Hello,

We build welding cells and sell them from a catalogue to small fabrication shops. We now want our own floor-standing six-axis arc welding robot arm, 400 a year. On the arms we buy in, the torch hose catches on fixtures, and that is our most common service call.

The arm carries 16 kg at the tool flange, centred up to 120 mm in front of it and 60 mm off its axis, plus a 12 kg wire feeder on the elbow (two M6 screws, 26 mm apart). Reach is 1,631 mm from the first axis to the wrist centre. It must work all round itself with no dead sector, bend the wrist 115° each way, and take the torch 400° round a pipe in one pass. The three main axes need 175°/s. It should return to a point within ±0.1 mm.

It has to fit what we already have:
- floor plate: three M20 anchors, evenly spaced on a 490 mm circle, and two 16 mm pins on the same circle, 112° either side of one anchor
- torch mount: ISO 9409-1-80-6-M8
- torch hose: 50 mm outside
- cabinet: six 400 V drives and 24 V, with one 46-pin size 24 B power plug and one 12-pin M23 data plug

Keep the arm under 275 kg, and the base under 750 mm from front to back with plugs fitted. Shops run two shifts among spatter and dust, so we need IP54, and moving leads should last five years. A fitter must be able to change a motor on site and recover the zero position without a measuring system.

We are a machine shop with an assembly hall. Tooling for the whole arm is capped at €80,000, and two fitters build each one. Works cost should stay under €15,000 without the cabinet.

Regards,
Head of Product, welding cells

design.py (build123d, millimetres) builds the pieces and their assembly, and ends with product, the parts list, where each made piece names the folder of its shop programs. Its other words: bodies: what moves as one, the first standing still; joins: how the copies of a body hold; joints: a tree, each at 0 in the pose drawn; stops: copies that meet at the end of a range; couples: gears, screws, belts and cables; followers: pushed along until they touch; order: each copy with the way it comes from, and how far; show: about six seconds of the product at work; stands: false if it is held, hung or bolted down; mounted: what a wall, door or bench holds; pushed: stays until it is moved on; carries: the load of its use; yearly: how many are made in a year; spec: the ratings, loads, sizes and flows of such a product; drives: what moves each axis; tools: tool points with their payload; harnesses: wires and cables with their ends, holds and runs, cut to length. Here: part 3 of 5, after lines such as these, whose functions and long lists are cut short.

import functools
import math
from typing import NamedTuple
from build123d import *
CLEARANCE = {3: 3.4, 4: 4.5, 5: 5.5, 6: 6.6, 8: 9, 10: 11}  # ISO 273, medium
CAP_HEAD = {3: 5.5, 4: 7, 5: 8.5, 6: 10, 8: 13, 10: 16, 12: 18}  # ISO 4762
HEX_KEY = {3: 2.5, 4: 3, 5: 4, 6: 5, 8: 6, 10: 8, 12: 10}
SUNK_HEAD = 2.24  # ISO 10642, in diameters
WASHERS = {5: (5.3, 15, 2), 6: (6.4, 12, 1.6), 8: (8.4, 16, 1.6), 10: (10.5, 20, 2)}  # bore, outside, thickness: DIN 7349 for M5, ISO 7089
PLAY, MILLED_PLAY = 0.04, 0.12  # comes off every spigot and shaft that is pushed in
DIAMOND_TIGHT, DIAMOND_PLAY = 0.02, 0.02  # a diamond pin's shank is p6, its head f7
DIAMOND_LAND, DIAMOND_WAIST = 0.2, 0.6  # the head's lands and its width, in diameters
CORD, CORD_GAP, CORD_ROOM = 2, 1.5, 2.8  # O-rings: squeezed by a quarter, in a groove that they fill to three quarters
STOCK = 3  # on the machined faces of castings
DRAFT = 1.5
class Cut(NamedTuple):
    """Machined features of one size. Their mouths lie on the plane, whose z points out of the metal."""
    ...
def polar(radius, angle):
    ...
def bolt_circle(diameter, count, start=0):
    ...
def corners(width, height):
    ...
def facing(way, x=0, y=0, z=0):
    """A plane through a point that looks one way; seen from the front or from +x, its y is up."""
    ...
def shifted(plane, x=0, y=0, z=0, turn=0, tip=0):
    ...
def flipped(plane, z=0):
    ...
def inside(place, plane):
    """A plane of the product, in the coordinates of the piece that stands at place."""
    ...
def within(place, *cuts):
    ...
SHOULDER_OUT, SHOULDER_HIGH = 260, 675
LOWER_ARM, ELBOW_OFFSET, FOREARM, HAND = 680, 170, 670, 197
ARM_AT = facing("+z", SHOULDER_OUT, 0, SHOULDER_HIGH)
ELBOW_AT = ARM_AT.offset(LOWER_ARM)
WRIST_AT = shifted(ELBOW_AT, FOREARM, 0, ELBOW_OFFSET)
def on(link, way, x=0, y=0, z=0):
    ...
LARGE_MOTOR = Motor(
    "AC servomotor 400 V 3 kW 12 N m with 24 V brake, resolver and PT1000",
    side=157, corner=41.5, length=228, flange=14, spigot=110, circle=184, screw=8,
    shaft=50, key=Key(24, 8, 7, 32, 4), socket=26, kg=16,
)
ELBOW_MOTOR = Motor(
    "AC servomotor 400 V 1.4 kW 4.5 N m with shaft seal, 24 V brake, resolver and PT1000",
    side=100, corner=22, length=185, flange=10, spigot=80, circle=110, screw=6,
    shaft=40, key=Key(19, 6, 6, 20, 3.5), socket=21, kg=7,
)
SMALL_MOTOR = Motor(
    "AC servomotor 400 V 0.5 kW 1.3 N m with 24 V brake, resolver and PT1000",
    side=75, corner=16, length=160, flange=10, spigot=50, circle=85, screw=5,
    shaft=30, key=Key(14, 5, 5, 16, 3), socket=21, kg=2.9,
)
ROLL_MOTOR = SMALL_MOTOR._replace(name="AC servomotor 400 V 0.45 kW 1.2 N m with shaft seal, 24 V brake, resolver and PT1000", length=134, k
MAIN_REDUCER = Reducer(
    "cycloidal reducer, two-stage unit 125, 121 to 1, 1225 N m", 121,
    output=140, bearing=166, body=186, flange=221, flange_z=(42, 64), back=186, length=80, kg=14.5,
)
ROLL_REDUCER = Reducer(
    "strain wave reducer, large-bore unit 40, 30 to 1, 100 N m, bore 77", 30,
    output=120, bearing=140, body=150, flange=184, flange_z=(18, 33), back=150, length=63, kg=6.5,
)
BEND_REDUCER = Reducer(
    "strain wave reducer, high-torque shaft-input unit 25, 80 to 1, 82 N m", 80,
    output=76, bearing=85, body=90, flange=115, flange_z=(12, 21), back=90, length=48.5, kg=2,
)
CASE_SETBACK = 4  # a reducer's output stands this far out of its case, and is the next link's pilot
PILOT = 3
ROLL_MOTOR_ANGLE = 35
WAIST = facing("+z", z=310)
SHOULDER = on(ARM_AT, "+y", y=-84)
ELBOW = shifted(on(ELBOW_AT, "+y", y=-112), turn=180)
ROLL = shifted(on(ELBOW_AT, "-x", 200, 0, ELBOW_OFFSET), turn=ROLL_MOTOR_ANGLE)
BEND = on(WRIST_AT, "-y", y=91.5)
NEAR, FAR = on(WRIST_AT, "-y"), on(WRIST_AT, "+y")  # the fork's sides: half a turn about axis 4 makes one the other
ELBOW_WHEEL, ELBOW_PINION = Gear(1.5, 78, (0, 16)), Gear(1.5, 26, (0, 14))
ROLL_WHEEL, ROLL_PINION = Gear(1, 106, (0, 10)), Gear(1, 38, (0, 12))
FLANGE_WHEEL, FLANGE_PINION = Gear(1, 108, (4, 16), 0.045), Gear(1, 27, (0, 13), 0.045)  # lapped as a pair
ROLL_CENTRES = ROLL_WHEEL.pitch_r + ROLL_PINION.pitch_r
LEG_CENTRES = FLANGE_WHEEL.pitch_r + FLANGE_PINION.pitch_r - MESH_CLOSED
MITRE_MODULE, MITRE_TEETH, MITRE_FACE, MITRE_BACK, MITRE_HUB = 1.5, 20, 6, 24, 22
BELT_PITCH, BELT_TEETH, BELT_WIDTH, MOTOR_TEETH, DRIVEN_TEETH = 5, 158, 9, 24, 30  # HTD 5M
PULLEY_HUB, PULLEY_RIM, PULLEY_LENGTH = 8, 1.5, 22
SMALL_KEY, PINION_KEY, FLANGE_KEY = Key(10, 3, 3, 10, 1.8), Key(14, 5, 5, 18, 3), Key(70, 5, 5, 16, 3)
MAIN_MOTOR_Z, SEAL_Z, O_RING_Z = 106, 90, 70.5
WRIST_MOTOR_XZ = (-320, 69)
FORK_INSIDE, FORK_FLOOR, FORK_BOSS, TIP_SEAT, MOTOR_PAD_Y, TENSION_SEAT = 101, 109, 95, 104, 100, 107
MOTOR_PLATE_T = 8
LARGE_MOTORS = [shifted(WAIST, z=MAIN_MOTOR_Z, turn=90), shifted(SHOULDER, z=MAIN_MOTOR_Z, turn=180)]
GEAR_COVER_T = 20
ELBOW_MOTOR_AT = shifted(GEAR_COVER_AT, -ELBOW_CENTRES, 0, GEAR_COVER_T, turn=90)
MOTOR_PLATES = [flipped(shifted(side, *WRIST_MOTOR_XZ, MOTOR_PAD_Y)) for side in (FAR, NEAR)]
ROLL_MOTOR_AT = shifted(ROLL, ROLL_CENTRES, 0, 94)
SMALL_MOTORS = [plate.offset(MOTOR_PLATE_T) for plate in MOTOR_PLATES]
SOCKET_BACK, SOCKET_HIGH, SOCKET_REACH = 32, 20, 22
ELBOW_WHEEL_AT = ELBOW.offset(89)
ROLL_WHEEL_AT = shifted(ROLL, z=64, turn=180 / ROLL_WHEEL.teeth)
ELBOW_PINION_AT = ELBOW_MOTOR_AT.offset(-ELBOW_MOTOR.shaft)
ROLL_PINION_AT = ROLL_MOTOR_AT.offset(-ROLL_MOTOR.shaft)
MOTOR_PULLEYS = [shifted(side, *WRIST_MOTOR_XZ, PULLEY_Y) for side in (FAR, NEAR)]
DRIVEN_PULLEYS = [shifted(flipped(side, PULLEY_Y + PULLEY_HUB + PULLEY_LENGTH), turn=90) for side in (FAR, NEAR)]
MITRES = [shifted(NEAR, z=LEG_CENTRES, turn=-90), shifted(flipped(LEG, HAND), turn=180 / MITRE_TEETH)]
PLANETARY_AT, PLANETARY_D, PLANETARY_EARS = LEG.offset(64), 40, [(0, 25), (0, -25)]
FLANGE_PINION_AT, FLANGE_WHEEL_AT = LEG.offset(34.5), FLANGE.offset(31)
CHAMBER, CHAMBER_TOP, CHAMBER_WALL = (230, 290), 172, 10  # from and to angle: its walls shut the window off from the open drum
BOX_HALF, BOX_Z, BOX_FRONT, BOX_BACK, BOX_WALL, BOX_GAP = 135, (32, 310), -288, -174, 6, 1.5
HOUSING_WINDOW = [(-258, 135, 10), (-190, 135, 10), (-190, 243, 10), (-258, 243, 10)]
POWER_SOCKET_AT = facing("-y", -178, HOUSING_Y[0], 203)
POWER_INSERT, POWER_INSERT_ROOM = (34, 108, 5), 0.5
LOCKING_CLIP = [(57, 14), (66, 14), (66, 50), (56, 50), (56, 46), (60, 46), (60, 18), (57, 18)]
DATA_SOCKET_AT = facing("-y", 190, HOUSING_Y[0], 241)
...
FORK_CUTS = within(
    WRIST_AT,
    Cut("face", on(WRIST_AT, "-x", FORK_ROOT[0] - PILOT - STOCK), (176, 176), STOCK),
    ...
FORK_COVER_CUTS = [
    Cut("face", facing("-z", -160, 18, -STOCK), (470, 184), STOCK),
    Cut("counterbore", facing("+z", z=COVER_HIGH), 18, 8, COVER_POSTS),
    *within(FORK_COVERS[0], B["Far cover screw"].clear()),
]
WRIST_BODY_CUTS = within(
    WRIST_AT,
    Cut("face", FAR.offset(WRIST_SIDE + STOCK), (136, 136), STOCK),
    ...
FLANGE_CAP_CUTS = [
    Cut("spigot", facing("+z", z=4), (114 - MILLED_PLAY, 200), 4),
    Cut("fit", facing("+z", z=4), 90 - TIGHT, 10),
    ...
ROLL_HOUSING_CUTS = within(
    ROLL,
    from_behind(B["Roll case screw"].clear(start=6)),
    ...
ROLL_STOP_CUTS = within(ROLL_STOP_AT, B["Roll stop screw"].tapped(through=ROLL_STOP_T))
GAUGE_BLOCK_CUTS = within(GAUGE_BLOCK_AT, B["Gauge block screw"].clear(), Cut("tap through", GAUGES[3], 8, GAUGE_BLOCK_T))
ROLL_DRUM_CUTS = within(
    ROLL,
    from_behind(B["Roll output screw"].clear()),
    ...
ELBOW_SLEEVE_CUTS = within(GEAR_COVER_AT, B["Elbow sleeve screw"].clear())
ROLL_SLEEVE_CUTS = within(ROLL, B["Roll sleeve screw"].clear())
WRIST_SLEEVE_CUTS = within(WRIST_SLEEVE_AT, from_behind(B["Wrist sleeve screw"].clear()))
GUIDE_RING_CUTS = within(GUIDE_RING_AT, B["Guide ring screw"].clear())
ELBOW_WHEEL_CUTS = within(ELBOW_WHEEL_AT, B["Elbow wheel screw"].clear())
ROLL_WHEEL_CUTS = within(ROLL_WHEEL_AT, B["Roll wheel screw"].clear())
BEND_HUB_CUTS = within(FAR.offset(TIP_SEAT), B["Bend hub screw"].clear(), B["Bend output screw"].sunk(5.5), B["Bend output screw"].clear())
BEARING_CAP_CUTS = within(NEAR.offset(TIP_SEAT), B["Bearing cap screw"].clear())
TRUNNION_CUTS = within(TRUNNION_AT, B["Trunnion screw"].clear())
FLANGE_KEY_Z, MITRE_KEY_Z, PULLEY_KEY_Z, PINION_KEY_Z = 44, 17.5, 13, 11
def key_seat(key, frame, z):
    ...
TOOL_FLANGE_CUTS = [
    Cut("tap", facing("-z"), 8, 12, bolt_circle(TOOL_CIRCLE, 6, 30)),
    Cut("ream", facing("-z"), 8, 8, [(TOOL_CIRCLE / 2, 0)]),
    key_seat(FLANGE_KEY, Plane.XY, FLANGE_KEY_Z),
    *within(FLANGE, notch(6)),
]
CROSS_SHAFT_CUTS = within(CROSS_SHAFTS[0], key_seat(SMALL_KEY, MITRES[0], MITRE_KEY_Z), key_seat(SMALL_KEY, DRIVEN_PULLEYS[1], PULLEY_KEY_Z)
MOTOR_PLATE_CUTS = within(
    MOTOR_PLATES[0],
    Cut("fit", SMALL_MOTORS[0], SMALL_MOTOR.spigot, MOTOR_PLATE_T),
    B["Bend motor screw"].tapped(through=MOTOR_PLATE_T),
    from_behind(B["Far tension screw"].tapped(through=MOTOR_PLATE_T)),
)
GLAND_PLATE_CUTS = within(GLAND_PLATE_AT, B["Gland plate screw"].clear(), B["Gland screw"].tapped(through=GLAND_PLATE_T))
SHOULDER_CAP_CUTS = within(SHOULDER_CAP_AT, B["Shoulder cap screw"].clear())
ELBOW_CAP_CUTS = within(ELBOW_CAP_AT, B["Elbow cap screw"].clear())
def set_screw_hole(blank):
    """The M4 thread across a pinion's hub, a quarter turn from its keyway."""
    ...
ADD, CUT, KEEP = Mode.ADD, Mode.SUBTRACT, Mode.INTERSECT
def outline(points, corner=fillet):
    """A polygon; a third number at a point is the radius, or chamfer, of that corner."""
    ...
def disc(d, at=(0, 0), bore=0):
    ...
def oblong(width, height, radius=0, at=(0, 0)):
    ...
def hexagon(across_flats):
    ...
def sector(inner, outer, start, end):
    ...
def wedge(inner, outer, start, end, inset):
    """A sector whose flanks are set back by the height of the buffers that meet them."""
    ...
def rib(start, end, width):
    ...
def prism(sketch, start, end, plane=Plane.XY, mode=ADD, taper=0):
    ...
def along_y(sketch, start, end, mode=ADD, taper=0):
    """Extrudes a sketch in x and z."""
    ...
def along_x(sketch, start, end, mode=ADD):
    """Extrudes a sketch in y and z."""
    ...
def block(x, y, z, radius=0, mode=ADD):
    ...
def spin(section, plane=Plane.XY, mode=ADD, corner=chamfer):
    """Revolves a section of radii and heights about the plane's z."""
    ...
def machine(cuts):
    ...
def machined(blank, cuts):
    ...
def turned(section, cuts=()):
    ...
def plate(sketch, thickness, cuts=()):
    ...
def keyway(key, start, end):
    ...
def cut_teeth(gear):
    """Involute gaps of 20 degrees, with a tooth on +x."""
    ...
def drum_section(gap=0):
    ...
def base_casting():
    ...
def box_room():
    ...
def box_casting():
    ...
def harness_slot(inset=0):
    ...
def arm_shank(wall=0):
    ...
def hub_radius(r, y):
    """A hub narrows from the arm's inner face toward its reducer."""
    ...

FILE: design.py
@functools.cache
def arm_skin():
    with BuildPart() as arm:
        arm_shank()
        for z, r, face in ((0, SHOULDER_HUB_R, SHOULDER), (LOWER_ARM, ELBOW_HUB_R, ELBOW)):
            end = face.origin.Y + PILOT + STOCK
            spin([(0, ARM_OUTSIDE), (r - 3, ARM_OUTSIDE), (r, ARM_INSIDE), (hub_radius(r, end), end), (0, end)], facing("+y", z=z))
        along_x(outline([*ARM_FACE, (-300, ARM_FACE[-1][1]), (-300, ARM_FACE[0][1])]), -100, 100, CUT)
        for z, way, (r, floor, drawn) in ((0, 1, SHOULDER_POCKET), (LOWER_ARM, -1, ELBOW_POCKET)):
            ends = ((floor, r, 2), (ARM_OUTSIDE, r - 6, drawn + 6))
            loft([facing("-y", 0, y, z + way * long / 2) * (Rot(0, 0, 90) * oblong(2 * a + long, 2 * a, a)) for y, a, long in ends], mode=CUT)
            spin([(0, floor), (r - 0.5, floor), (r + 2, ARM_OUTSIDE), (0, ARM_OUTSIDE)], facing("+y", z=z), CUT)
        for z, y in ARM_PADS:
            along_y(oblong(*ARM_PAD, 2, (0, z)), y + 14, y, taper=DRAFT)
        for start, end, y0, y1 in SHOULDER_LUGS:
            along_y(sector(88, 110, start, end), y0, y1)
        for seat in SHOULDER_BUFFERS:
            wide, long, _ = SHOULDER_BUFFER
            prism(oblong(wide + 22, long + 6, 2, (-11, seat.y_dir.Y * -3)), -SHOULDER_DOG, 0, inside(ARM_AT, seat))
        along_y(Pos(0, LOWER_ARM) * wedge(*ELBOW_DOG, ELBOW_BUFFER.high), ARM_INSIDE, ELBOW_DOG_Y)
        start, end, y0, y1 = ELBOW_LUG
        along_y(Pos(0, LOWER_ARM) * sector(82, ELBOW_LUG_R, start, end), y0, y1)
        along_y(Pos(0, LOWER_ARM) * sector(76, 90, start, end), y0, -110)
        along_x(outline(DUCT_RAMP), -28, 28)
        along_y(outline(ARM_HEAD), ARM_INSIDE, ARM_HEAD_Y, taper=DRAFT)
        prism(oblong(*GLAND_PLATE, 8), -4, STOCK, inside(ARM_AT, GLAND_PLATE_AT))
    return arm.part


@functools.cache
def arm_room():
    with BuildPart() as room:
        arm_shank(ARM_WALL)
        along_x(outline(ARM_ROOM), -100, 100, KEEP)
        along_x(outline(CABLE_DUCT), -19, 19)
        along_y(disc(46, (0, LOWER_ARM)), -170, -90)
        along_y(oblong(*ARM_WINDOW, 14, (0, GLAND_PLATE_AT.origin.Z - SHOULDER_HIGH)), -160, -100)
        prism(disc(20), 0, -5, inside(ARM_AT, ARM_CLAMP_AT), CUT, taper=-45)
    return room.part


@functools.cache
def arm_casting():
    with BuildPart() as arm:
        add(arm_skin())
        add(arm_room(), mode=CUT)
        spin([(0, -104), (40, -104, 6), (43, -145), (0, -145)], facing("+y"), CUT, fillet)
    return arm.part


def make_lower_arm():
    return machined(arm_casting(), LOWER_ARM_CUTS)


def make_shoulder_cap():
    return plate(disc(SHOULDER_CAP_D), CAP_T, SHOULDER_CAP_CUTS)


def make_elbow_cap():
    return plate(disc(ELBOW_CAP_D), CAP_T, ELBOW_CAP_CUTS)


def gland_plate_outline():
    middle = GLAND_PLATE_AT.to_local_coords(GLAND_AT.origin)
    return oblong(*GLAND_PLATE, 8) - oblong(*GLAND_OPENING, (middle.X, middle.Y))


def make_gland_plate():
    return plate(gland_plate_outline(), GLAND_PLATE_T, GLAND_PLATE_CUTS)


# ---------------------------------------------------------------- elbow and axis 4


def elbow_bend(wall=0):
    """The shell that turns from axis 3 to axis 4, lofted through a fan of full ellipses."""
    sections = []
    for (x0, z0), (x1, z1), half, fullness in ELBOW_ROWS:
        long = Vector(x1 - x0, 0, z1 - z0)
        plane = Plane(((x0 + x1) / 2, 0, (z0 + z1) / 2), (0, 1, 0), Vector(0, 1, 0).cross(long))
        quarters = []
        for start in range(-45, 315, 90):
            rays = [polar(1, start + step) for step in range(0, 91, 15)]
            swells = [(abs(c) ** fullness + abs(s) ** fullness) ** (-1 / fullness) for c, s in rays]
            wide, high = half - wall, long.length / 2 - wall
            points = [(wide * c * swell, high * s * swell) for (c, s), swell in zip(rays, swells)]
            quarters.append(plane * Edge.make_spline(points, [(-wide * s, high * c) for c, s in (rays[0], rays[-1])], parameters=list(range(7))))
        sections.append(Wire(quarters))
    return Solid.make_loft(sections)


@functools.cache
def elbow_casting():
    roll_axis = facing("+x", z=ELBOW_OFFSET)
    back = ELBOW_OPEN[2][0]
    with BuildPart() as room:
        add(elbow_bend(ELBOW_WALL))
        block((back, 200), (-150, 150), (-50, 300), mode=CUT)
    with BuildPart() as elbow:
        add(elbow_bend())
        add(room.part, mode=CUT)
        prism(outline(ELBOW_OPEN), -50, 300, mode=CUT)
        block((-130, back), (ELBOW_OPEN[0][1], 130), (-50, 215), mode=CUT)
        along_y(disc(2 * GEAR_COVER_R + 10), ELBOW_OPEN[0][1], 130, CUT)
        prism(disc(70), -90, back, roll_axis, CUT)  # the torch hose comes in here
        spin([(0, 118), (94, 118), (ELBOW_RING_R, 129), (ELBOW_RING_R, ELBOW_FACE + STOCK), (0, ELBOW_FACE + STOCK)], roll_axis)
        prism(oblong(78, 78, 8, (ROLL_CENTRES, 0)), back, 128, shifted(roll_axis, turn=-ROLL_MOTOR_ANGLE))
        spin(ELBOW_HUB, facing("+y"), corner=fillet)
        along_y(outline(ELBOW_WEB), *ELBOW_WEB_Y)
        for sizes in (*ELBOW_BLOCKS, FEEDER_PAD):
            block(*sizes, radius=3)
        seat = inside(ELBOW_AT, ELBOW_BUFFERS[1])
        prism(oblong(ELBOW_BUFFER.d + 2, ELBOW_BUFFER.d + 2, 2), -20, 0, seat)
        along_y(disc(16, ELBOW_BOSS), -110, -90)
        along_y(rib(*ELBOW_RIB, 8), -106, -90)
        prism(oblong(40, 40, 2), 0, 2 * ELBOW_BUFFER.high, seat, CUT)
        along_y(sector(96, 106, *ELBOW_NOTCH[:2]), *ELBOW_NOTCH[2:])
    return elbow.part


def make_elbow_housing():
    return machined(elbow_casting(), ELBOW_HOUSING_CUTS)


def gear_cover_outline():
    with BuildSketch() as shape:
        Circle(GEAR_COVER_R)
        add(outline(GEAR_COVER_TAIL))
        fillet([v for v in shape.vertices() if v.X < 0 and abs(math.hypot(v.X, v.Y) - GEAR_COVER_R) < 0.01], 12)
    return shape.sketch


def make_gear_cover():
    return plate(gear_cover_outline(), GEAR_COVER_T, GEAR_COVER_CUTS)


def spur_gear(blank, gear, cuts=(), key=None):
    with BuildPart() as wheel:
        spin(blank)
        machine(cuts)
        if key:
            keyway(key, -1, 40)
        cut_teeth(gear)
    return wheel.part


def make_elbow_wheel():
    return spur_gear(ELBOW_WHEEL_BLANK, ELBOW_WHEEL, ELBOW_WHEEL_CUTS)


def make_elbow_pinion():
    return spur_gear(ELBOW_PINION_BLANK, ELBOW_PINION, set_screw_hole(ELBOW_PINION_BLANK), ELBOW_MOTOR.key)


def make_roll_wheel():
    return spur_gear(ROLL_WHEEL_BLANK, ROLL_WHEEL, ROLL_WHEEL_CUTS)


def make_roll_pinion():
    return spur_gear(ROLL_PINION_BLANK, ROLL_PINION, set_screw_hole(ROLL_PINION_BLANK), SMALL_MOTOR.key)


def make_elbow_sleeve():
    return turned(ELBOW_SLEEVE, ELBOW_SLEEVE_CUTS)


def make_roll_housing():
    return turned(ROLL_HOUSING, ROLL_HOUSING_CUTS)


def roll_lug():
    return wedge(*ROLL_LUG_R, -90 - ROLL_LUG_HALF, -90 + ROLL_LUG_HALF, ROLL_PAD[2])


def make_roll_drum():
    with BuildPart() as drum:
        spin(ROLL_DRUM)
        prism(roll_lug(), *ROLL_LUG_Z)
        machine(ROLL_DRUM_CUTS)
    return drum.part


def roll_stop_outline():
    return sector(*ROLL_STOP_R, -ROLL_STOP_HALF, ROLL_STOP_HALF)


def make_roll_stop():
    return plate(roll_stop_outline(), ROLL_STOP_T, ROLL_STOP_CUTS)


def make_gauge_block():
    return plate(oblong(*GAUGE_BLOCK), GAUGE_BLOCK_T, GAUGE_BLOCK_CUTS)


def groove_curve(lift=0):
    """A quarter circle wrapped on the hose's wall, and its run-out."""
    r = LINER_BORE / 2 + LINER_WALL + CURVE_D / 2
    quarter = [(math.degrees((CURVE_R - x) / r), z) for x, z in (polar(CURVE_R, a) for a in range(0, 91, 10))]
    run_out = [(quarter[-1][0] + a, CURVE_R) for a in range(15, CURVE_RUN_OUT + 1, 15)]
    return [HOSE_AT.from_local_coords((*polar(r + lift, angle), CURVE_Z - z)) for angle, z in quarter + run_out]


def make_hose_liner():
    (nose, shoulder, end), r, rim = LINER_Z, LINER_D / 2 - 0.1, ROLL_TRACK / 2 - 0.3
    bore, (front, rear) = LINER_BORE / 2, LINER_CLIPS
    floor = bore + LINER_WALL + HOSE_XY[0]
    with BuildPart() as liner:
        spin([(0, shoulder), (r, shoulder, 1), (r, ROLL_SLEEVE_END), (rim, ROLL_SLEEVE_END), (rim, end), (0, end)])
        prism(disc(LINER_BORE + 2 * LINER_WALL - 0.4), nose, shoulder + 1, HOSE_AT)
        spin([(0, nose), (bore + 0.4, nose), (bore, nose + 2), (bore, end - 3), (bore + 0.8, end), (0, end)], HOSE_AT, CUT)
        block((floor, LINER_D), (-LINER_GROOVE / 2, LINER_GROOVE / 2), (front + LINER_CLIP_W / 2, rear - LINER_CLIP_W / 2), 4, CUT)
        prism(disc(WRIST_TRUNK_D, (GROOVE_R, 0)), CURVE_Z - 1, end, mode=CUT)  # grips the bundle at both ends of the straight
        block((GROOVE_R, LINER_D), (-SNAP_MOUTH / 2, SNAP_MOUTH / 2), (CURVE_Z - 1, end), mode=CUT)
        for width, lift in ((CURVE_D, 0), (CURVE_MOUTH, CURVE_D / 2)):  # the mouth leaves the groove blunt lips
            with BuildLine():
                curve = Spline(groove_curve(lift))
            sweep(Plane(curve @ 0, z_dir=curve % 0) * disc(width), curve, mode=CUT)
    return liner.part

def make_roll_sleeve():
    return turned(ROLL_SLEEVE, ROLL_SLEEVE_CUTS)


# ---------------------------------------------------------------- fork


def tangent_point(point, radius):
    """Where a line from the point touches a circle about the origin; the radius's sign picks the side."""
    turn = math.copysign(math.acos(abs(radius) / math.hypot(*point[:2])), radius)
    return polar(abs(radius), math.degrees(math.atan2(point[1], point[0]) + turn))


def fork_side(inset=0):
    """The outline of one side of the fork and of its cover."""
    with BuildSketch() as shape:
        add(outline([tangent_point(FORK_SIDE[0], -TIP_R), *FORK_SIDE, tangent_point(FORK_SIDE[-1], TIP_R), (0, 0)]))
        Circle(TIP_R)
        if inset:
            offset(amount=-inset)
    return shape.sketch


def fork_web(radius):
    """A cross wall: round, and drawn out into a corner toward each side."""
    reach = FORK_INSIDE + 4
    with BuildSketch() as web:
        Circle(radius)
        for side in (1, -1):
            add(outline([(0, side * (radius - 2)), (-side * reach, side * (radius - 4)), (-side * reach, side * 8), (0, side * 8)]))
    return web.sketch


@functools.cache
def fork_casting():
    (root, face), top = FORK_ROOT, COVER_Y + STOCK
    with BuildPart() as fork:
        along_x(fork_web(ROOT_R), root + 5, face)
        along_x(disc(2 * ROOT_R), root - STOCK, root + 5)
        along_x(disc(170), root - PILOT - STOCK, root)
        along_x(disc(ROOT_BORE), root - 10, face, CUT)
        loft([Plane.YZ.offset(x) * fork_web(r) for x, r in BRIDGE_ROWS], ruled=True)
        spin([(0, -190), (GUIDE_R + 2, -190), (GUIDE_R - 2, GUIDE_X + STOCK), (0, GUIDE_X + STOCK)], Plane.YZ)
        spin([(0, -226), (88, -226), (80, -191, 4), (GUIDE_SEAT / 2 - STOCK, -191), (GUIDE_SEAT / 2 - STOCK, -170), (0, -170)], Plane.YZ, CUT, fillet)
        along_y(outline(TIP_LUG), FORK_INSIDE, top)
        for side, up in ((facing("+y"), facing("-z")), (facing("-y"), facing("+z"))):
            prism(fork_side(), FORK_INSIDE, top, side)
            spin([(0, FORK_BOSS - STOCK), (59, FORK_BOSS - STOCK), (65, FORK_INSIDE), (0, FORK_INSIDE)], side)
            prism(fork_side(FORK_WALL), FORK_FLOOR, top, side, CUT)
            for point in COVER_POSTS:
                prism(disc(17, point), FORK_FLOOR, top, side, taper=DRAFT)
            prism(outline(FORK_GUSSET), -FORK_GUSSET_Z[1], -FORK_GUSSET_Z[0], flipped(up))
            prism(disc(18, FORK_BUTTON), FORK_INSIDE - 3, FORK_INSIDE, side)
        for seat in MOTOR_PLATES:
            prism(oblong(92, 68, 4, (8, 2)), MOTOR_PAD_Y - FORK_INSIDE, STOCK, inside(WRIST_AT, seat))
        for seat in BEND_BUFFERS:
            prism(disc(BEND_BUFFER.d + 2), -16, 0, inside(WRIST_AT, seat))
        prism(oblong(26, 28, 3, (-2, 2)), -18, 0, inside(WRIST_AT, EARTH_PADS["Fork"]))
    return fork.part


def make_fork():
    with BuildPart() as fork:
        add(fork_casting())
        machine(FORK_CUTS)
        for cover in (facing("+y"), facing("-y")):  # the rim lies lower than the posts, by the squeezed gasket
            prism(fork_side(-8) - fork_side(12), COVER_Y - COVER_GAP, COVER_Y, cover, CUT)
    return fork.part


def make_fork_gasket():
    return plate(fork_side() - fork_side(FORK_WALL), COVER_GASKET_T)


def cover_body(wall=0):
    """The cover's outside, or with a wall the room in it."""
    high = COVER_HIGH - wall
    with BuildPart() as body:
        prism(fork_side(wall), -STOCK, high, taper=DRAFT)
        fillet(body.edges().group_by(Axis.Z)[-1], COVER_EDGE_R - wall)
        heel = shifted(Plane.XY, -340, 45, high, turn=15, tip=-14)
        prism(oblong(140, 220), 0, 30, heel, CUT)
        spin([(0, -22), (1.1 * COVER_NOSE_R, 2.2), (0, 2.2)], facing("+z", *COVER_NOSE, high), CUT)
    return body.part


@functools.cache
def cover_casting():
    with BuildPart() as room:
        add(cover_body(COVER_WALL))
        for x, y in COVER_POSTS:
            spin([(0, -STOCK), (7.5, -STOCK), (8, 4), (12.5, 16), (13, COVER_HIGH), (0, COVER_HIGH)], facing("+z", x, y), CUT)
        prism(outline(COVER_PANEL), COVER_HIGH - COVER_WALL - COVER_PANEL_DEEP, COVER_HIGH, mode=CUT, taper=-45)
    with BuildPart() as cover:
        add(cover_body())
        add(room.part, mode=CUT)
        prism(outline(COVER_PANEL), COVER_HIGH - COVER_PANEL_DEEP, COVER_HIGH, mode=CUT)
    return cover.part


def make_fork_cover():
    return machined(cover_casting(), FORK_COVER_CUTS)


def make_motor_plate():
    return plate(outline(MOTOR_PLATE), MOTOR_PLATE_T, MOTOR_PLATE_CUTS)


def make_spiral_cover():
    bore, seat = LINER_D / 2 + 1.5, ROOT_BORE / 2 - 1
    bell, (mouth, throat) = facing("+z", SPIRAL_EXIT), BELL_Z
    with BuildPart() as cover:
        spin([(bore, mouth, 1), (seat, mouth, 1), (seat, 0), (bore, 0)])
        prism(disc(BELL_BOSS), mouth, 0, bell, KEEP)
        spin([(bore, -2, 1), (seat, -2, 1), (seat, 0), (FORK_POST_R + 7, 0), (FORK_POST_R + 7, SPIRAL_COVER_T, 1), (bore, SPIRAL_COVER_T, 1)])
        with BuildSketch(facing("-y", SPIRAL_EXIT, 0, throat)):
            Rectangle(BELL_R, throat - mouth + 1, align=(Align.MIN, Align.MAX))
            with Locations((BELL_D / 2 + BELL_R, 0)):
                Circle(BELL_R, mode=CUT)
        revolve(axis=Axis(bell.origin, bell.z_dir), mode=CUT)
        prism(oblong(BELL_R, SNAP_MOUTH, 0, (BELL_R / 2, 0)), mouth, SPIRAL_COVER_T, shifted(bell, turn=BELL_SLIT), CUT)
        machine([Cut("drill", facing("+z", z=SPIRAL_COVER_T), CLEARANCE[6], SPIRAL_COVER_T, bolt_circle(2 * FORK_POST_R, 2))])
    return cover.part


def make_guide_ring():
    return turned(GUIDE_RING, GUIDE_RING_CUTS)


def make_bend_hub():
    d, z, width = SNAP_GROOVE
    with BuildPart() as hub:
        spin(BEND_HUB)
        prism(disc(d), z, z + width, mode=CUT)
        machine(BEND_HUB_CUTS)
    return hub.part


def make_bearing_cap():
    return turned(BEARING_CAP, BEARING_CAP_CUTS)


# ---------------------------------------------------------------- wrist


@functools.cache
def wrist_casting():
    with BuildPart() as wrist:
        spin(HEAD, corner=fillet)
        block((-HEAD_FLATS, HEAD_FLATS), (-100, 100), (-200, 0), mode=KEEP)
        spin(WRIST_DRUM, facing("+y"))
        prism(outline(FAR_LEG), -150, -20)
        prism(outline(NEAR_LEG), -150, -20)
        prism(outline(LEG_FOOT), HEAD_SEAM - STOCK, -134)
        prism(outline(LEG_FOOT), -134, -112, taper=10)
        prism(outline(LEG_HEAD), *LEG_HEAD_Z)
        prism(disc(20), -8, 0, inside(WRIST_AT, GAUGES[5]))
        prism(disc(20), 0, 20, inside(WRIST_AT, GAUGES[5]), CUT)
    return wrist.part


def make_wrist_body():
    return machined(wrist_casting(), WRIST_BODY_CUTS)


def flange_cap_outline():
    with BuildSketch() as shape:
        Circle(HEAD_R)
        Rectangle(2 * HEAD_FLATS, 200, mode=KEEP)
        add(outline(LEG_FOOT))
        fillet([v for v in shape.vertices() if abs(abs(v.X) + LEG_FOOT[0][0]) < 0.01 and v.Y > -70], 6)
    return shape.sketch


def make_flange_cap():
    with BuildPart() as cap:
        prism(flange_cap_outline(), -CAP_HIGH, 4)
        fillet(cap.edges().group_by(Axis.Z)[0], CAP_EDGE_R)
        machine(FLANGE_CAP_CUTS)
    return cap.part


def make_tool_flange():
    d, z, width = CIRCLIP_GROOVE
    with BuildPart() as flange:
        spin(TOOL_FLANGE)
        prism(disc(80, bore=d), z, z + width, mode=CUT)
        machine(TOOL_FLANGE_CUTS)
    return flange.part


def make_flange_wheel():
    return spur_gear(FLANGE_WHEEL_BLANK, FLANGE_WHEEL, key=FLANGE_KEY)


def make_flange_pinion():
    return spur_gear(FLANGE_PINION_BLANK, FLANGE_PINION, set_screw_hole(FLANGE_PINION_BLANK), PINION_KEY)


def make_trunnion():
    return turned(TRUNNION, TRUNNION_CUTS)


def make_cross_shaft():
    return turned(CROSS_SHAFT, CROSS_SHAFT_CUTS)


def make_wrist_sleeve():
    with BuildPart() as sleeve:
        spin(WRIST_SLEEVE)
        prism(oblong(100, WRIST_SLEEVE_FLATS), -10, 10, mode=KEEP)
        machine(WRIST_SLEEVE_CUTS)
    return sleeve.part


# ---------------------------------------------------------------- bought: motors inside


def ring(bore, outer, start, end):
    return turned([(bore / 2, start), (outer / 2, start), (outer / 2, end), (bore / 2, end)])


def motor_bay(motor, start, end):
    return start * motor.length, end * motor.length


def motor_room(motor):
    return motor.side - 14


@functools.cache
def make_motor_housing(motor):
    half, flat = motor.side / 2, motor.side / 2 - motor.corner
    with BuildPart() as housing:
        if motor is LARGE_MOTOR:
            octagon = sorted([*corners(2 * half, 2 * flat), *corners(2 * flat, 2 * half)], key=lambda p: math.atan2(p[1], p[0]))
            prism(outline(octagon), 0, motor.length)
        else:
            prism(oblong(motor.side, motor.side), motor.flange, motor.length)
            for point in corners(motor.side, motor.side):
                prism(disc(2 * motor.corner, point), motor.flange, motor.length, mode=CUT)
            prism(oblong(motor.side / 3, motor.side), motor.length - 1, motor.length, mode=CUT)
        with BuildSketch():
            Rectangle(motor.side, motor.side)
            Circle(motor.circle / 2 + 1.7 * motor.screw, mode=KEEP)
        extrude(amount=motor.flange)
        spin([(0, -3), ((motor.spigot - PLAY) / 2, -3, C), ((motor.spigot - PLAY) / 2, 0), (0, 0)])
        prism(disc(motor_room(motor)), *motor_bay(motor, 0.13, 0.6), mode=CUT)
        prism(disc(motor_room(motor)), *motor_bay(motor, 0.68, 0.96), mode=CUT)
        prism(disc(2.2 * motor.key.shaft), *motor_bay(motor, 0.03, 0.7), mode=CUT)
        prism(disc(motor.key.shaft + 0.1), -4, 20, mode=CUT)
        machine([motor_bolts(motor, Plane.XY, 0).clear()])
    return housing.part


def make_motor_stator(motor):
    return ring(0.56 * motor_room(motor) + 1.5, motor_room(motor), *motor_bay(motor, 0.15, 0.58))


def make_motor_brake(motor):
    return ring(motor.key.shaft + 1, motor_room(motor), *motor_bay(motor, 0.68, 0.85))


def make_motor_resolver(motor):
    return ring(motor.key.shaft + 1, 2.2 * motor.key.shaft, *motor_bay(motor, 0.87, 0.96))


def make_motor_bearing(motor):
    return ring(motor.key.shaft + 0.06, 2.2 * motor.key.shaft, *motor_bay(motor, 0, 0.07))


@functools.cache
def make_motor_rotor(motor):
    r, magnets, (low, high) = motor.key.shaft / 2, 0.28 * motor_room(motor), motor_bay(motor, 0.18, 0.55)
    front, rear = 0.1 * motor.length + 0.05, 0.6 * motor.length - 0.05
    with BuildPart() as rotor:
        spin([(0, -motor.shaft), (r, -motor.shaft, C), (r, 0.94 * motor.length), (0, 0.94 * motor.length)])
        prism(disc(2 * r + 5), front, rear)
        prism(disc(2 * magnets), low, high)
        machine([key_seat(motor.key, Plane.XY, motor_key_z(motor))])
        if motor is LARGE_MOTOR:
            machine(ROTOR_THREAD)
    return rotor.part


def motor_key_z(motor):
    return motor.key.length / 2 + 3 - motor.shaft


def make_socket(d):
    """An angled, turnable socket: its foot lies on z = 0 and its mouth looks along x."""
    with BuildPart() as socket:
        prism(oblong(d + 4, d + 4, 4), 0, 3)
        spin([(0, 0), (d / 2, 0), (d / 2, SOCKET_HIGH + d / 2 + 1, 4), (0, SOCKET_HIGH + d / 2 + 1)])
        along_x(disc(d - 1, (0, SOCKET_HIGH)), 0, SOCKET_REACH)
    return socket.part


def motor_sockets(motor, frame, turn):
    """The power and the resolver socket on the motor's +x side, side by side or one behind the other."""
    aside = (motor.side / 2 - motor.corner - 16) * turn / 90
    spots = [(15, 0), (-15, 0)] if turn % 180 == 0 else [(aside, 42), (aside, 0)]
    feet = [shifted(frame, motor.side / 2, y, motor.length - SOCKET_BACK - z, tip=90) for y, z in spots]
    return [shifted(foot, turn=turn) for foot in feet]


SOCKETS = [
    motor_sockets(LARGE_MOTOR, LARGE_MOTORS[0], 90),
    motor_sockets(LARGE_MOTOR, LARGE_MOTORS[1], -90),
    motor_sockets(ELBOW_MOTOR, ELBOW_MOTOR_AT, -90),
    motor_sockets(ROLL_MOTOR, ROLL_MOTOR_AT, 0),
    motor_sockets(SMALL_MOTOR, SMALL_MOTORS[0], 0),
    motor_sockets(SMALL_MOTOR, SMALL_MOTORS[1], 180),
]

# ---------------------------------------------------------------- bought: reducers

ROTOR_THREAD = within(LARGE_MOTORS[0], B["Waist pinion screw"].tapped())
MAIN_CARRIER_CUTS = within(WAIST, B["Waist carrier screw"].tapped(), D["Waist dowel"].below())
GREASE_WAYS = Cut("drill", flipped(ELBOW), 5, 25, bolt_circle(78, 3, 60))
ELBOW_CARRIER_CUTS = within(ELBOW, B["Elbow carrier screw"].tapped(), D["Elbow dowel"].below(), GREASE_WAYS)
ELBOW_INPUT_CUTS = within(ELBOW_WHEEL_AT, B["Elbow wheel screw"].tapped())
ROLL_OUTPUT_CUTS = within(ROLL, B["Roll output screw"].tapped(), D["Roll dowel"].below())
ROLL_INPUT_CUTS = within(ROLL_WHEEL_AT, B["Roll wheel screw"].tapped())
ROLL_CASE_CUTS = within(ROLL, B["Roll case screw"].sunk(9), B["Roll case screw"].clear(depth=6), B["Roll stop screw"].clear(start=17))
BEND_OUTPUT_CUTS = within(BEND, B["Bend output screw"].tapped())
OUTPUT_BEARING_Z, OUTPUT_BEARING_W, OUTPUT_SEAL_W = 10, 12, 5
CARRIER_GAP, PLANET_Z, CYCLOID_Z, CYCLOID_T = (25, 64), (27, 35), (36.5, 50), 13
CRANK_D, ECCENTRIC_D, THROW, POST_D = 13, 18, 1.2, 20
MAIN_SUN_R, ELBOW_SUN_R = 11, 31
MAIN_BORE, ELBOW_BORE = [(23, 80), (23, 30), (12.5, 30), (12.5, 0)], [(34.03, 80), (34.03, 9.9), (22.6, 9.9), (22.6, 0)]
CUP_WALL, CAM_W = 0.8, 11
ROLL_INPUT_BEARING, BEND_INPUT_BEARING, ELBOW_INPUT_BEARING = (81, 95, 7), (17, 30, 7), (55, 68, 7)


def make_reducer_case(reducer, *cuts):
    (low, high), r, back, seat = reducer.flange_z, (reducer.body - PLAY) / 2, (reducer.back - PLAY) / 2, reducer.bearing / 2
    outside = [(r, CASE_SETBACK, 1), (r, low), (reducer.flange / 2, low), (reducer.flange / 2, high), (back, high), (back, reducer.length, C)]
    with BuildPart() as case:
        spin([(seat, CASE_SETBACK), *outside, (seat, reducer.length)])
        pins = OUTPUT_BEARING_Z + OUTPUT_BEARING_W  # the pin ring or circular spline
        end = reducer.length - (OUTPUT_BEARING_W if "cycloidal" in reducer.name else 0)
        prism(disc(reducer.bearing + 1, bore=reducer.output + 3), pins, end)
        if reducer is MAIN_REDUCER:
            prism(disc(reducer.back + 2, bore=reducer.back - 3.2), O_RING_Z - 1.4, O_RING_Z + 1.4, mode=CUT)
        machine(cuts)
    return case.part


def crank_places(reducer, sun):
    return bolt_circle(sun + reducer.output / 2 - 3, 3, 90)


def post_places(reducer):
    return bolt_circle(reducer.output - 30, 3, 30)


def make_carrier(reducer, sun, bore, cuts):
    """Two flanges on three posts; the bore is given from the rear to the output face."""
    r, top = (reducer.output - PLAY) / 2, reducer.length
    low, high = OUTPUT_BEARING_Z + OUTPUT_BEARING_W + 0.05, top - OUTPUT_BEARING_W - 0.05
    with BuildPart() as carrier:
        spin([(r, 0, C), (r, low), (r + 1, low), (r + 1, high), (r, high), (r, top), *bore])
        prism(disc(reducer.bearing), *CARRIER_GAP, mode=CUT)
        for post, crank in zip(post_places(reducer), crank_places(reducer, sun)):
            prism(disc(POST_D, post), *CARRIER_GAP)
            prism(disc(CRANK_D, crank), CARRIER_GAP[0] - 3, CARRIER_GAP[1] + 6, mode=CUT)
        machine(cuts)
    return carrier.part


def make_crankshaft(reducer, sun):
    """With its planet gear, drawn at the pitch circle, and two opposite eccentrics."""
    with BuildPart() as crank:
        prism(disc(CRANK_D), CARRIER_GAP[0] - 3, CARRIER_GAP[1] + 6)
        prism(disc(reducer.output / 2 - 3.2 - sun), *PLANET_Z)
        for z, throw in zip(CYCLOID_Z, (THROW, -THROW)):
            prism(disc(ECCENTRIC_D, (throw, 0)), z, z + CYCLOID_T)
    return crank.part


def make_cycloid_disc(reducer, sun, bore):
    with BuildPart() as wheel:
        with BuildSketch():
            add(disc(reducer.output, bore=bore))
            with Locations(*crank_places(reducer, sun)):
                Circle(ECCENTRIC_D / 2, mode=CUT)
            with Locations(*post_places(reducer)):
                Circle(POST_D / 2 + THROW + 0.3, mode=CUT)
        extrude(amount=CYCLOID_T)
    return wheel.part


def make_flexspline(reducer, bore, bearing, cuts):
    """The thin cup and the output hub that it is welded to."""
    r, cup, floor = (reducer.output - PLAY) / 2, reducer.output / 2 + 1.4, OUTPUT_BEARING_Z + OUTPUT_BEARING_W + 0.05
    wall = [(cup, floor), (cup, reducer.length - 1), (cup - CUP_WALL, reducer.length - 1), (cup - CUP_WALL, CARRIER_GAP[0])]
    seat = [(bearing[1] / 2, CARRIER_GAP[0]), (bearing[1] / 2, CARRIER_GAP[0] - bearing[2]), (bore / 2, CARRIER_GAP[0] - bearing[2])]
    return turned([(bore / 2, 0), (r, 0, C), (r, floor), *wall, *seat], cuts)


def wave_cam(reducer, shaft, start=0):
    r, top = reducer.output / 2 + 1.35 - CUP_WALL, reducer.length - 2 - start
    return [(shaft, top - CAM_W), (r, top - CAM_W), (r, top)]


def make_input_bearing(bore, outer, width):
    return ring(bore + 0.06, outer, -width, 0)


def make_output_bearing(reducer):
    return ring(reducer.output + 0.02, reducer.bearing, 0, OUTPUT_BEARING_W)


def make_output_seal(reducer):
    """Its lip is drawn free, into the output that it presses on."""
    inner, outer, low, high = reducer.output / 2, reducer.bearing / 2, CASE_SETBACK, CASE_SETBACK + OUTPUT_SEAL_W
    return turned([(inner + 1, low), (outer, low), (outer, high), (inner + 1, high), (inner - (outer - inner) / 7, high - 2)])


def make_main_pinion():
    with BuildPart() as pinion:
        spin([(3.3, 10), (11, 10, 1), (11, 46), (20, 46, 2), (20, 102, C), (12, 102, C), (12, 56), (3.3, 56)])
        keyway(LARGE_MOTOR.key, 58, 103)
    return pinion.part


def make_elbow_input():
    """The hollow sun gear; its wheel sits on z = 0."""
    neck, hub = ELBOW_INPUT_BEARING[0] / 2, 38 - PLAY / 2
    shaft = [(neck, -78.9), (neck, -71.9), (ELBOW_SUN_R, -71.9), (ELBOW_SUN_R, -16.1), (neck, -16.1), (neck, -8.9)]
    return turned([(24.5, -78.9), *shaft, (hub, -8.9), (hub, 2, C), (24.5, 2)], ELBOW_INPUT_CUTS)


def make_roll_input():
    bore, neck, hub = ROLL_BORE / 2, ROLL_INPUT_BEARING[0] / 2, (ROLL_HUB - PLAY) / 2
    shaft = [(bore, -45.9), (neck, -45.9), (neck, -38.9), (neck + 3, -38.9)]
    return turned([*shaft, *wave_cam(ROLL_REDUCER, neck + 3, 64), (hub, -3), (hub, 2, C), (bore, 2)], ROLL_INPUT_CUTS)


def make_bend_input():
    neck, top = BEND_INPUT_BEARING[0] / 2, BEND_REDUCER.length - 2
    with BuildPart() as cam:
        spin([(5, 1, C), (neck, 1), (neck, 25.1), (11, 25.1), *wave_cam(BEND_REDUCER, 11), (5, top)])
        keyway(SMALL_KEY, 0, top)
    return cam.part


def make_planetary_case():
    with BuildPart() as case:
        spin([(5.05, -5), ((PLANETARY_D - PLAY) / 2, -5), ((PLANETARY_D - PLAY) / 2, 70, 1), (15, 70), (15, 108, 1), (5.05, 108)])
        prism(disc(32), 8, 60, mode=CUT)
        prism(Rot(0, 0, 90) * oblong(61, 9, 4.5), -5, 0)
        prism(disc(PINION_KEY.shaft + 0.1), -6, 8, mode=CUT)
        machine(within(PLANETARY_AT, B["Planetary screw"].clear()))
    return case.part


def make_planetary_output():
    section = [(0, -29.5), (PINION_KEY.shaft / 2, -29.5, C), (PINION_KEY.shaft / 2, 8.1), (15, 8.1), (15, 48), (0, 48)]
    return turned(section, within(PLANETARY_AT, key_seat(PINION_KEY, FLANGE_PINION_AT, PINION_KEY_Z)))


def make_planetary_input():
    return turned([(0, 11), (5, 11, C), (5, 73.1), (10, 73.1), (10, 84.5), (0, 84.5)], [key_seat(SMALL_KEY, Plane.XY, MITRE_KEY_Z)])


# ---------------------------------------------------------------- bought: gears, belts, bearings and seals

MITRE_THREAD = [Cut("tap through", facing("+y", 0, MITRE_HUB / 2, 20.5), 4, 7)]
PULLEY_HUB_D = 26


def pulley_thread(key):
    return [Cut("tap through", facing("+y", 0, PULLEY_HUB_D / 2, PULLEY_HUB / 2), 4, (PULLEY_HUB_D - key.shaft) / 2 + 1)]


def make_mitre_gear():
    """A straight bevel gear of 45 degrees; the cone's tip lies at the origin."""
    m, s = MITRE_MODULE, math.sqrt(0.5)
    cone = m * MITRE_TEETH / 2 / s
    toe = 1 - MITRE_FACE / cone
    flank = [(1.02 * m, -1.3 * m), (0.93 * m, -0.7 * m), (0.74 * m, 0), (0.54 * m, 0.5 * m), (0.29 * m, m)]
    root = [((cone - 1.25 * m) * s * f, (cone + 1.25 * m) * s * f) for f in (toe, 1)]
    flanks = [*flank, *[(-y, h) for y, h in flank[::-1]]]
    heel, tip = [Wire.make_polygon([((cone + h) * s * f, y * f, (cone - h) * s * f) for y, h in flanks]) for f in (0.995, toe + 0.005)]
    tooth = Solid.make_loft([heel, tip], ruled=True)
    with BuildPart() as gear:
        spin([(5, root[0][1]), *root, (MITRE_HUB / 2, root[1][1] + 1.5), (MITRE_HUB / 2, MITRE_BACK, C), (5, MITRE_BACK)])
        with PolarLocations(0, MITRE_TEETH):
            add(tooth)
        keyway(SMALL_KEY, 0, 30)
        machine(MITRE_THREAD)
    return gear.part


def pulley_radius(teeth):
    return teeth * BELT_PITCH / (2 * math.pi)


def make_pulley(teeth, key):
    r, low, high = pulley_radius(teeth) - 0.57, PULLEY_HUB + PULLEY_RIM, PULLEY_LENGTH - PULLEY_RIM
    with BuildPart() as pulley:
        with BuildSketch(Plane.XY.offset(low)):
            Circle(r)
            with PolarLocations(r - 0.6, teeth):
                Circle(1.6, mode=CUT)
        extrude(amount=high - low)
        prism(disc(PULLEY_HUB_D), 0, PULLEY_HUB)
        prism(disc(2 * r + 5), PULLEY_HUB, low)
        prism(disc(2 * r + 5), high, PULLEY_LENGTH)
        prism(disc(key.shaft), 0, PULLEY_LENGTH, mode=CUT)
        keyway(key, 0, PULLEY_LENGTH)
        machine(pulley_thread(key))
    return pulley.part


def make_belt():
    """The driven pulley turns at the origin, the motor's on +x; the teeth are drawn on the two runs."""
    large, small, centres = pulley_radius(DRIVEN_TEETH), pulley_radius(MOTOR_TEETH), math.hypot(*WRIST_MOTOR_XZ)
    lean = math.degrees(math.asin((large - small) / centres))
    with BuildPart() as belt:
        with BuildSketch():
            for out, mode in ((1.17, ADD), (-0.57, CUT)):
                (x0, y0), (x1, y1) = polar(large + out, 90 - lean), polar(small + out, 90 - lean)
                with BuildLine():
                    Line((x0, y0), (centres + x1, y1))
                    ThreePointArc((centres + x1, y1), (centres + small + out, 0), (centres + x1, -y1))
                    Line((centres + x1, -y1), (x0, -y0))
                    ThreePointArc((x0, -y0), (-large - out, 0), (x0, y0))
                make_face(mode=mode)
            run = [polar(s, -lean) for s in range(15, int(centres) - 12, BELT_PITCH)]
            with Locations(*[(x0 + x, side * (y0 + y - 0.55)) for x, y in run for side in (1, -1)]):
                Circle(1.5)
        extrude(amount=BELT_WIDTH / 2, both=True)
    return belt.part


def make_inner_ring(bore, outer, width):
    return ring(bore, bore + 0.32 * (outer - bore), 0, width)


def make_outer_ring(bore, outer, width):
    race, shield = (bore + 0.32 * (outer - bore)) / 2 + 0.03, (outer - 0.3 * (outer - bore)) / 2
    half = [(race, 0.3), (shield, 0.3), (shield, 0), (outer / 2, 0, 0.3)]
    return turned([*half, *[(p[0], width - p[1], *p[2:]) for p in half[::-1]]])


def make_shaft_seal(shaft, outer, width):
    r, room = shaft / 2, (outer - shaft) / 2
    case = [(0.93, 0), (1, 0.1), (1, 0.9), (0.93, 1), (0.76, 1), (0.72, 0.28)]
    lip = [(0.3, 0.28), (0.36, 0.85), (0.23, 0.95), (0, 0.72), (0.22, 0)]
    return turned([*[(r + a * room, b * width) for a, b in case], *[(r + a * width, b * width) for a, b in lip]])


def make_o_ring(bore):
    with BuildPart() as o_ring:
        Torus((bore + CORD) / 2, CORD / 2)
    return o_ring.part


def make_box_bead():
    with BuildPart() as bead:
        along_y(oblong(2 * BOX_HALF, BOX_Z[1] - BOX_Z[0], 0, (0, sum(BOX_Z) / 2)) - box_room(), -230, -160)
        add(box_casting(), mode=CUT)
        along_x(outline(HOUSING_WINDOW), -150, 150, CUT)
        spin(drum_section(), mode=CUT)
        add(base_casting(), mode=CUT)
    return bead.part


def make_snap_ring():
    return plate(sector(SNAP_GROOVE[0] / 2 - 1.1, SNAP_GROOVE[0] / 2, 12, 348), 1)


def make_circlip():
    return plate(sector(CIRCLIP_GROOVE[0] / 2, 38.5, 8, 352), 2.5)


def make_key(key):
    with BuildPart() as piece:
        prism(oblong(key.length, key.width, key.width / 2), 0, key.height)
        chamfer(piece.edges().filter_by(Axis.Z, reverse=True), 0.2 if key.width < 5 else 0.3)
    return piece.part


# ---------------------------------------------------------------- bought: fasteners and fittings


@functools.cache
def make_screw(norm, d, length):
    shank = [(0, -length), (d / 2, -length, 0.1 * d)]
    with BuildPart() as screw:
        if norm == "ISO4762":
            spin([*shank, (d / 2, 0), (CAP_HEAD[d] / 2, 0), (CAP_HEAD[d] / 2, d, 0.1 * d), (0, d)])
            prism(hexagon(HEX_KEY[d]), 0.45 * d, d, mode=CUT)
        elif norm == SUNK:
            spin([*shank, (d / 2, (1 - SUNK_HEAD) * d / 2), (SUNK_HEAD * d / 2, 0), (0, 0)])
            prism(hexagon(0.6 * d), -0.44 * d, 0, mode=CUT)
        else:
            spin([*shank, (d / 2, 0), (0, 0)])
            prism(hexagon(d / 2), -d / 2, 0, mode=CUT)
    return screw.part


def make_dowel(d, length):
    return turned([(0, 0), (d / 2, 0, 0.1 * d), (d / 2, length, 0.1 * d), (0, length)])


def make_diamond_pin(d, length, head):
    """A round shank, and a head that is relieved to two lands, on +y and -y."""
    shank, r, neck = (d + DIAMOND_TIGHT) / 2, (d - DIAMOND_PLAY) / 2, length - head
    side = [(DIAMOND_LAND * r, -r), (DIAMOND_WAIST * r, 0), (DIAMOND_LAND * r, r)]
    with BuildPart() as pin:
        spin([(0, 0), (shank, 0, 0.1 * d), (shank, neck), (r, neck), (r, length, 0.1 * d), (0, length)])
        prism(disc(2 * d) - outline([*side, *[(-x, -y) for x, y in side]]), neck, length, mode=CUT)
    return pin.part


def make_standoff(d, length, across_flats):
    with BuildPart() as post:
        prism(hexagon(across_flats), 0, length)
        prism(disc(d), -min(2 * d, POST_STUD), 0)
        prism(disc(d), length - 2 * d, length, mode=CUT)
    return post.part


def make_grease_plug():
    with BuildPart() as plug:
        spin([(0, -8), (5, -8, 0.7), (5, 0), (7, 0), (7, 3, C), (0, 3)])
        prism(hexagon(5), -2, 3, mode=CUT)
    return plug.part


def make_grease_nipple():
    with BuildPart() as nipple:
        spin([(1, -NIPPLE_STUD), (5, -NIPPLE_STUD, C), (5, 0), (4, 3), (2.4, 5.5), (3.25, 7.5), (3.25, 8.5), (2, 10.5), (1, 10.5)])
        prism(hexagon(11) - disc(2), 0, 3)
    return nipple.part


def make_buffer(buffer):
    r, stem = buffer.d / 2, buffer.thread / 2
    return turned([(0, -buffer.stud), (stem, -buffer.stud), (stem, 0), (r, 0), (r, buffer.high, 1), (0, buffer.high)])


WAIST_BUFFER_CUTS = within(WAIST_BUFFERS[0], B["Right buffer screw"].tapped(through=8))

SHOULDER_BUFFER_CUTS = within(SHOULDER_BUFFERS[0], B["Front buffer screw"].sunk(SHOULDER_BUFFER[2] - BUFFER_PLATE), B["Front buffer screw"].clear())
LOOP_CLAMP_CUTS = within(LOOP_CLAMP_AT, B["Loop clamp screw"].tapped(through=CLIP_NUT - 1))


def make_block_buffer(size, cuts=()):
    return plate(oblong(*size[:2], 1.5), size[2], cuts)


def make_collar_clamp():
    middle = TRUNK_D / 2 + CLIP_T
    with BuildPart() as clip:
        along_y(disc(2 * middle - 0.2, (0, middle), TRUNK_D), -CLIP_W / 2, CLIP_W / 2)
        block((0, CLIP_SCREW + 8), (-CLIP_W / 2, CLIP_W / 2), (0, CLIP_T))
        prism(disc(6.4, (CLIP_SCREW, 0)), 0, CLIP_T, mode=CUT)
        along_y(disc(TRUNK_D + 0.2, (0, middle)), -CLIP_W, CLIP_W, CUT)
    return clip.part


def make_pipe_clamp(d):
    middle = CLIP_NUT + CLIP_T + d / 2
    with BuildPart() as clamp:
        along_y(disc(d + 2 * CLIP_T, (0, middle), d), -CLIP_W / 2, CLIP_W / 2)
        prism(hexagon(13), 0, CLIP_NUT + CLIP_T - 0.5)
        machine(LOOP_CLAMP_CUTS)
    return clamp.part


def make_chamber_seal():
    bore, seat, half = TRUNK_D / 2, CHAMBER_HOLE / 2, CHAMBER_WALL / 2
    side = [(seat, half), (seat + 3, half), (seat + 3, half + 3, 1), (bore + 4, half + 3), (bore + 3, half + 8), (bore, half + 8)]
    return turned([*side, *[(p[0], -p[1], *p[2:]) for p in side[::-1]]])


def make_slot_grommet():
    low, high = DISC_Z
    with BuildPart() as grommet:
        prism(harness_slot(), low, high)
        for face, way in ((low, -1), (high, 1)):
            prism(harness_slot(-GROMMET_LIP), face, face + way * GROMMET_WALL)
        prism(harness_slot(GROMMET_WALL), low - GROMMET_WALL, high + GROMMET_WALL, mode=CUT)
    return grommet.part


def make_gland():
    return plate(oblong(*GLAND) - disc(ARM_TRUNK_D), GLAND_HIGH, within(GLAND_AT, B["Gland screw"].clear()))


def make_earth_washer():
    return ring(6.4, 11, 0, EARTH_WASHER_T)


def make_power_socket():
    with BuildPart() as socket:
        prism(oblong(44, 140, 3), 0, 4)
        prism(oblong(43, 120, 4), 4, 28)
        prism(oblong(*POWER_INSERT), -14, 0)
        prism(offset(oblong(*POWER_INSERT), POWER_INSERT_ROOM, mode=Mode.PRIVATE), 12, 28, mode=CUT)
        along_x(outline(LOCKING_CLIP), -23, 23, CUT)
        machine(within(POWER_SOCKET_AT, B["Power socket screw"].clear()))
    return socket.part


def make_power_plug():
    with BuildPart() as plug:
        along_x(outline([(-59, 28), (59, 28), (59, 58), (47, 70), (47, 108, 3), (-50, 108, 3), (-50, 68), (-59, 56)]), -22, 22)
        prism(oblong(*POWER_INSERT), 13, 28)
        along_x(outline(LOCKING_CLIP), -23, 23, CUT)
        spin([(0, 45), (18, 45), (18, 94, 1.5), (12, 94), (12, 100, 2), (0, 100)], facing("-y", z=89))
    return plug.part


def make_locking_clip():
    with BuildPart() as clip:
        along_x(outline(LOCKING_CLIP), -22, 22)
        along_x(disc(18, (74, 46)), -22, 22)
    return clip.part


def make_data_socket():
    with BuildPart() as socket:
        prism(oblong(28, 28, 2), 0, 3)
        prism(disc(19.6), -12, 0)
        prism(disc(23), 3, 15)
        machine(within(DATA_SOCKET_AT, B["Data socket screw"].clear()))
    return socket.part


def make_data_plug():
    with BuildPart() as plug:
        spin([(0, 15), (11.5, 15), (11.5, 8), (13.5, 8), (13.5, 44, 3), (0, 44)])
        spin([(0, 0), (12.5, 0), (12.5, 37, 1), (0, 37)], facing("-y", z=28))
    return plug.part


def make_probe_socket():
    return turned([(0, -10), (8, -10), (8, 0), (9, 0), (9, 9, 1), (5, 9), (5, 5), (0, 5)])


# ---------------------------------------------------------------- assembly

FLANGE_BEARING, WRIST_BEARING, CROSS_BEARING = (70, 90, 10), (30, 42, 7), (10, 22, 6)
MAIN_DRIVES = (WAIST, SHOULDER)
SMALL_KEYS = [
    DRIVEN_PULLEYS[0].offset(PULLEY_KEY_Z),
    DRIVEN_PULLEYS[1].offset(PULLEY_KEY_Z),
    *[mitre.offset(MITRE_KEY_Z) for mitre in MITRES],
    shifted(FAR, z=LEG_CENTRES + MITRE_KEY_Z, turn=-90),
]
SET_SCREW = 5
SET_SCREWS = [  # the hub, its shaft and the screw's height
    on(hub, "+y", 0, key.shaft / 2 + SET_SCREW, z)
    for hub, key, z in (
        (ELBOW_PINION_AT, ELBOW_MOTOR.key, ELBOW_PINION_BLANK[-1][1] - SET_SCREW_FROM_END),
        (ROLL_PINION_AT, SMALL_MOTOR.key, ROLL_PINION_BLANK[-1][1] - SET_SCREW_FROM_END),
        *[(pulley, SMALL_MOTOR.key, PULLEY_HUB / 2) for pulley in MOTOR_PULLEYS],
        *[(pulley, SMALL_KEY, PULLEY_HUB / 2) for pulley in DRIVEN_PULLEYS],
        *[(mitre, SMALL_KEY, MITRE_THREAD[0].plane.origin.Z) for mitre in MITRES],
        (FLANGE_PINION_AT, PINION_KEY, FLANGE_PINION_BLANK[-1][1] - SET_SCREW_FROM_END),
    )
]


def placed(piece, *planes):
    return [plane.location * piece for plane in planes]


def screws(name):
    joint = BOLTS[name]
    return placed(make_screw(joint.norm, joint.d, joint.length), *[shifted(joint.plane, x, y, joint.lift) for x, y in joint.points])


def washers(name):
    joint = WASHED[name]
    return placed(ring(*WASHERS[joint.d][:2], 0, joint.lift), *[shifted(joint.plane, x, y) for x, y in joint.points])


def pins(name):
    joint = DOWELS[name]
    pin = make_diamond_pin(joint.d, joint.length, joint.proud) if joint.diamond else make_dowel(joint.d, joint.length)
    return placed(pin, *[shifted(joint.plane, x, y, joint.proud - joint.length, math.degrees(math.atan2(y, x))) for x, y in joint.points])


def o_rings(name):
    return placed(make_o_ring(O_RINGS[name][0]), *O_RINGS[name][1])


def motor_bearings(motor, frames):
    return placed(make_motor_bearing(motor), *[frame.offset(z) for frame in frames for z in motor_bay(motor, 0.03, 0.6)])


def keys(key, *shafts):
    return placed(make_key(key), *[shifted(shaft, key.top - key.height, tip=90) for shaft in shafts])


def motor_keys(motor, frames):
    return keys(motor.key, *[frame.offset(motor_key_z(motor)) for frame in frames])


def crankshafts(reducer, sun, *frames):
    return placed(make_crankshaft(reducer, sun), *[shifted(frame, x, y) for frame in frames for x, y in crank_places(reducer, sun)])
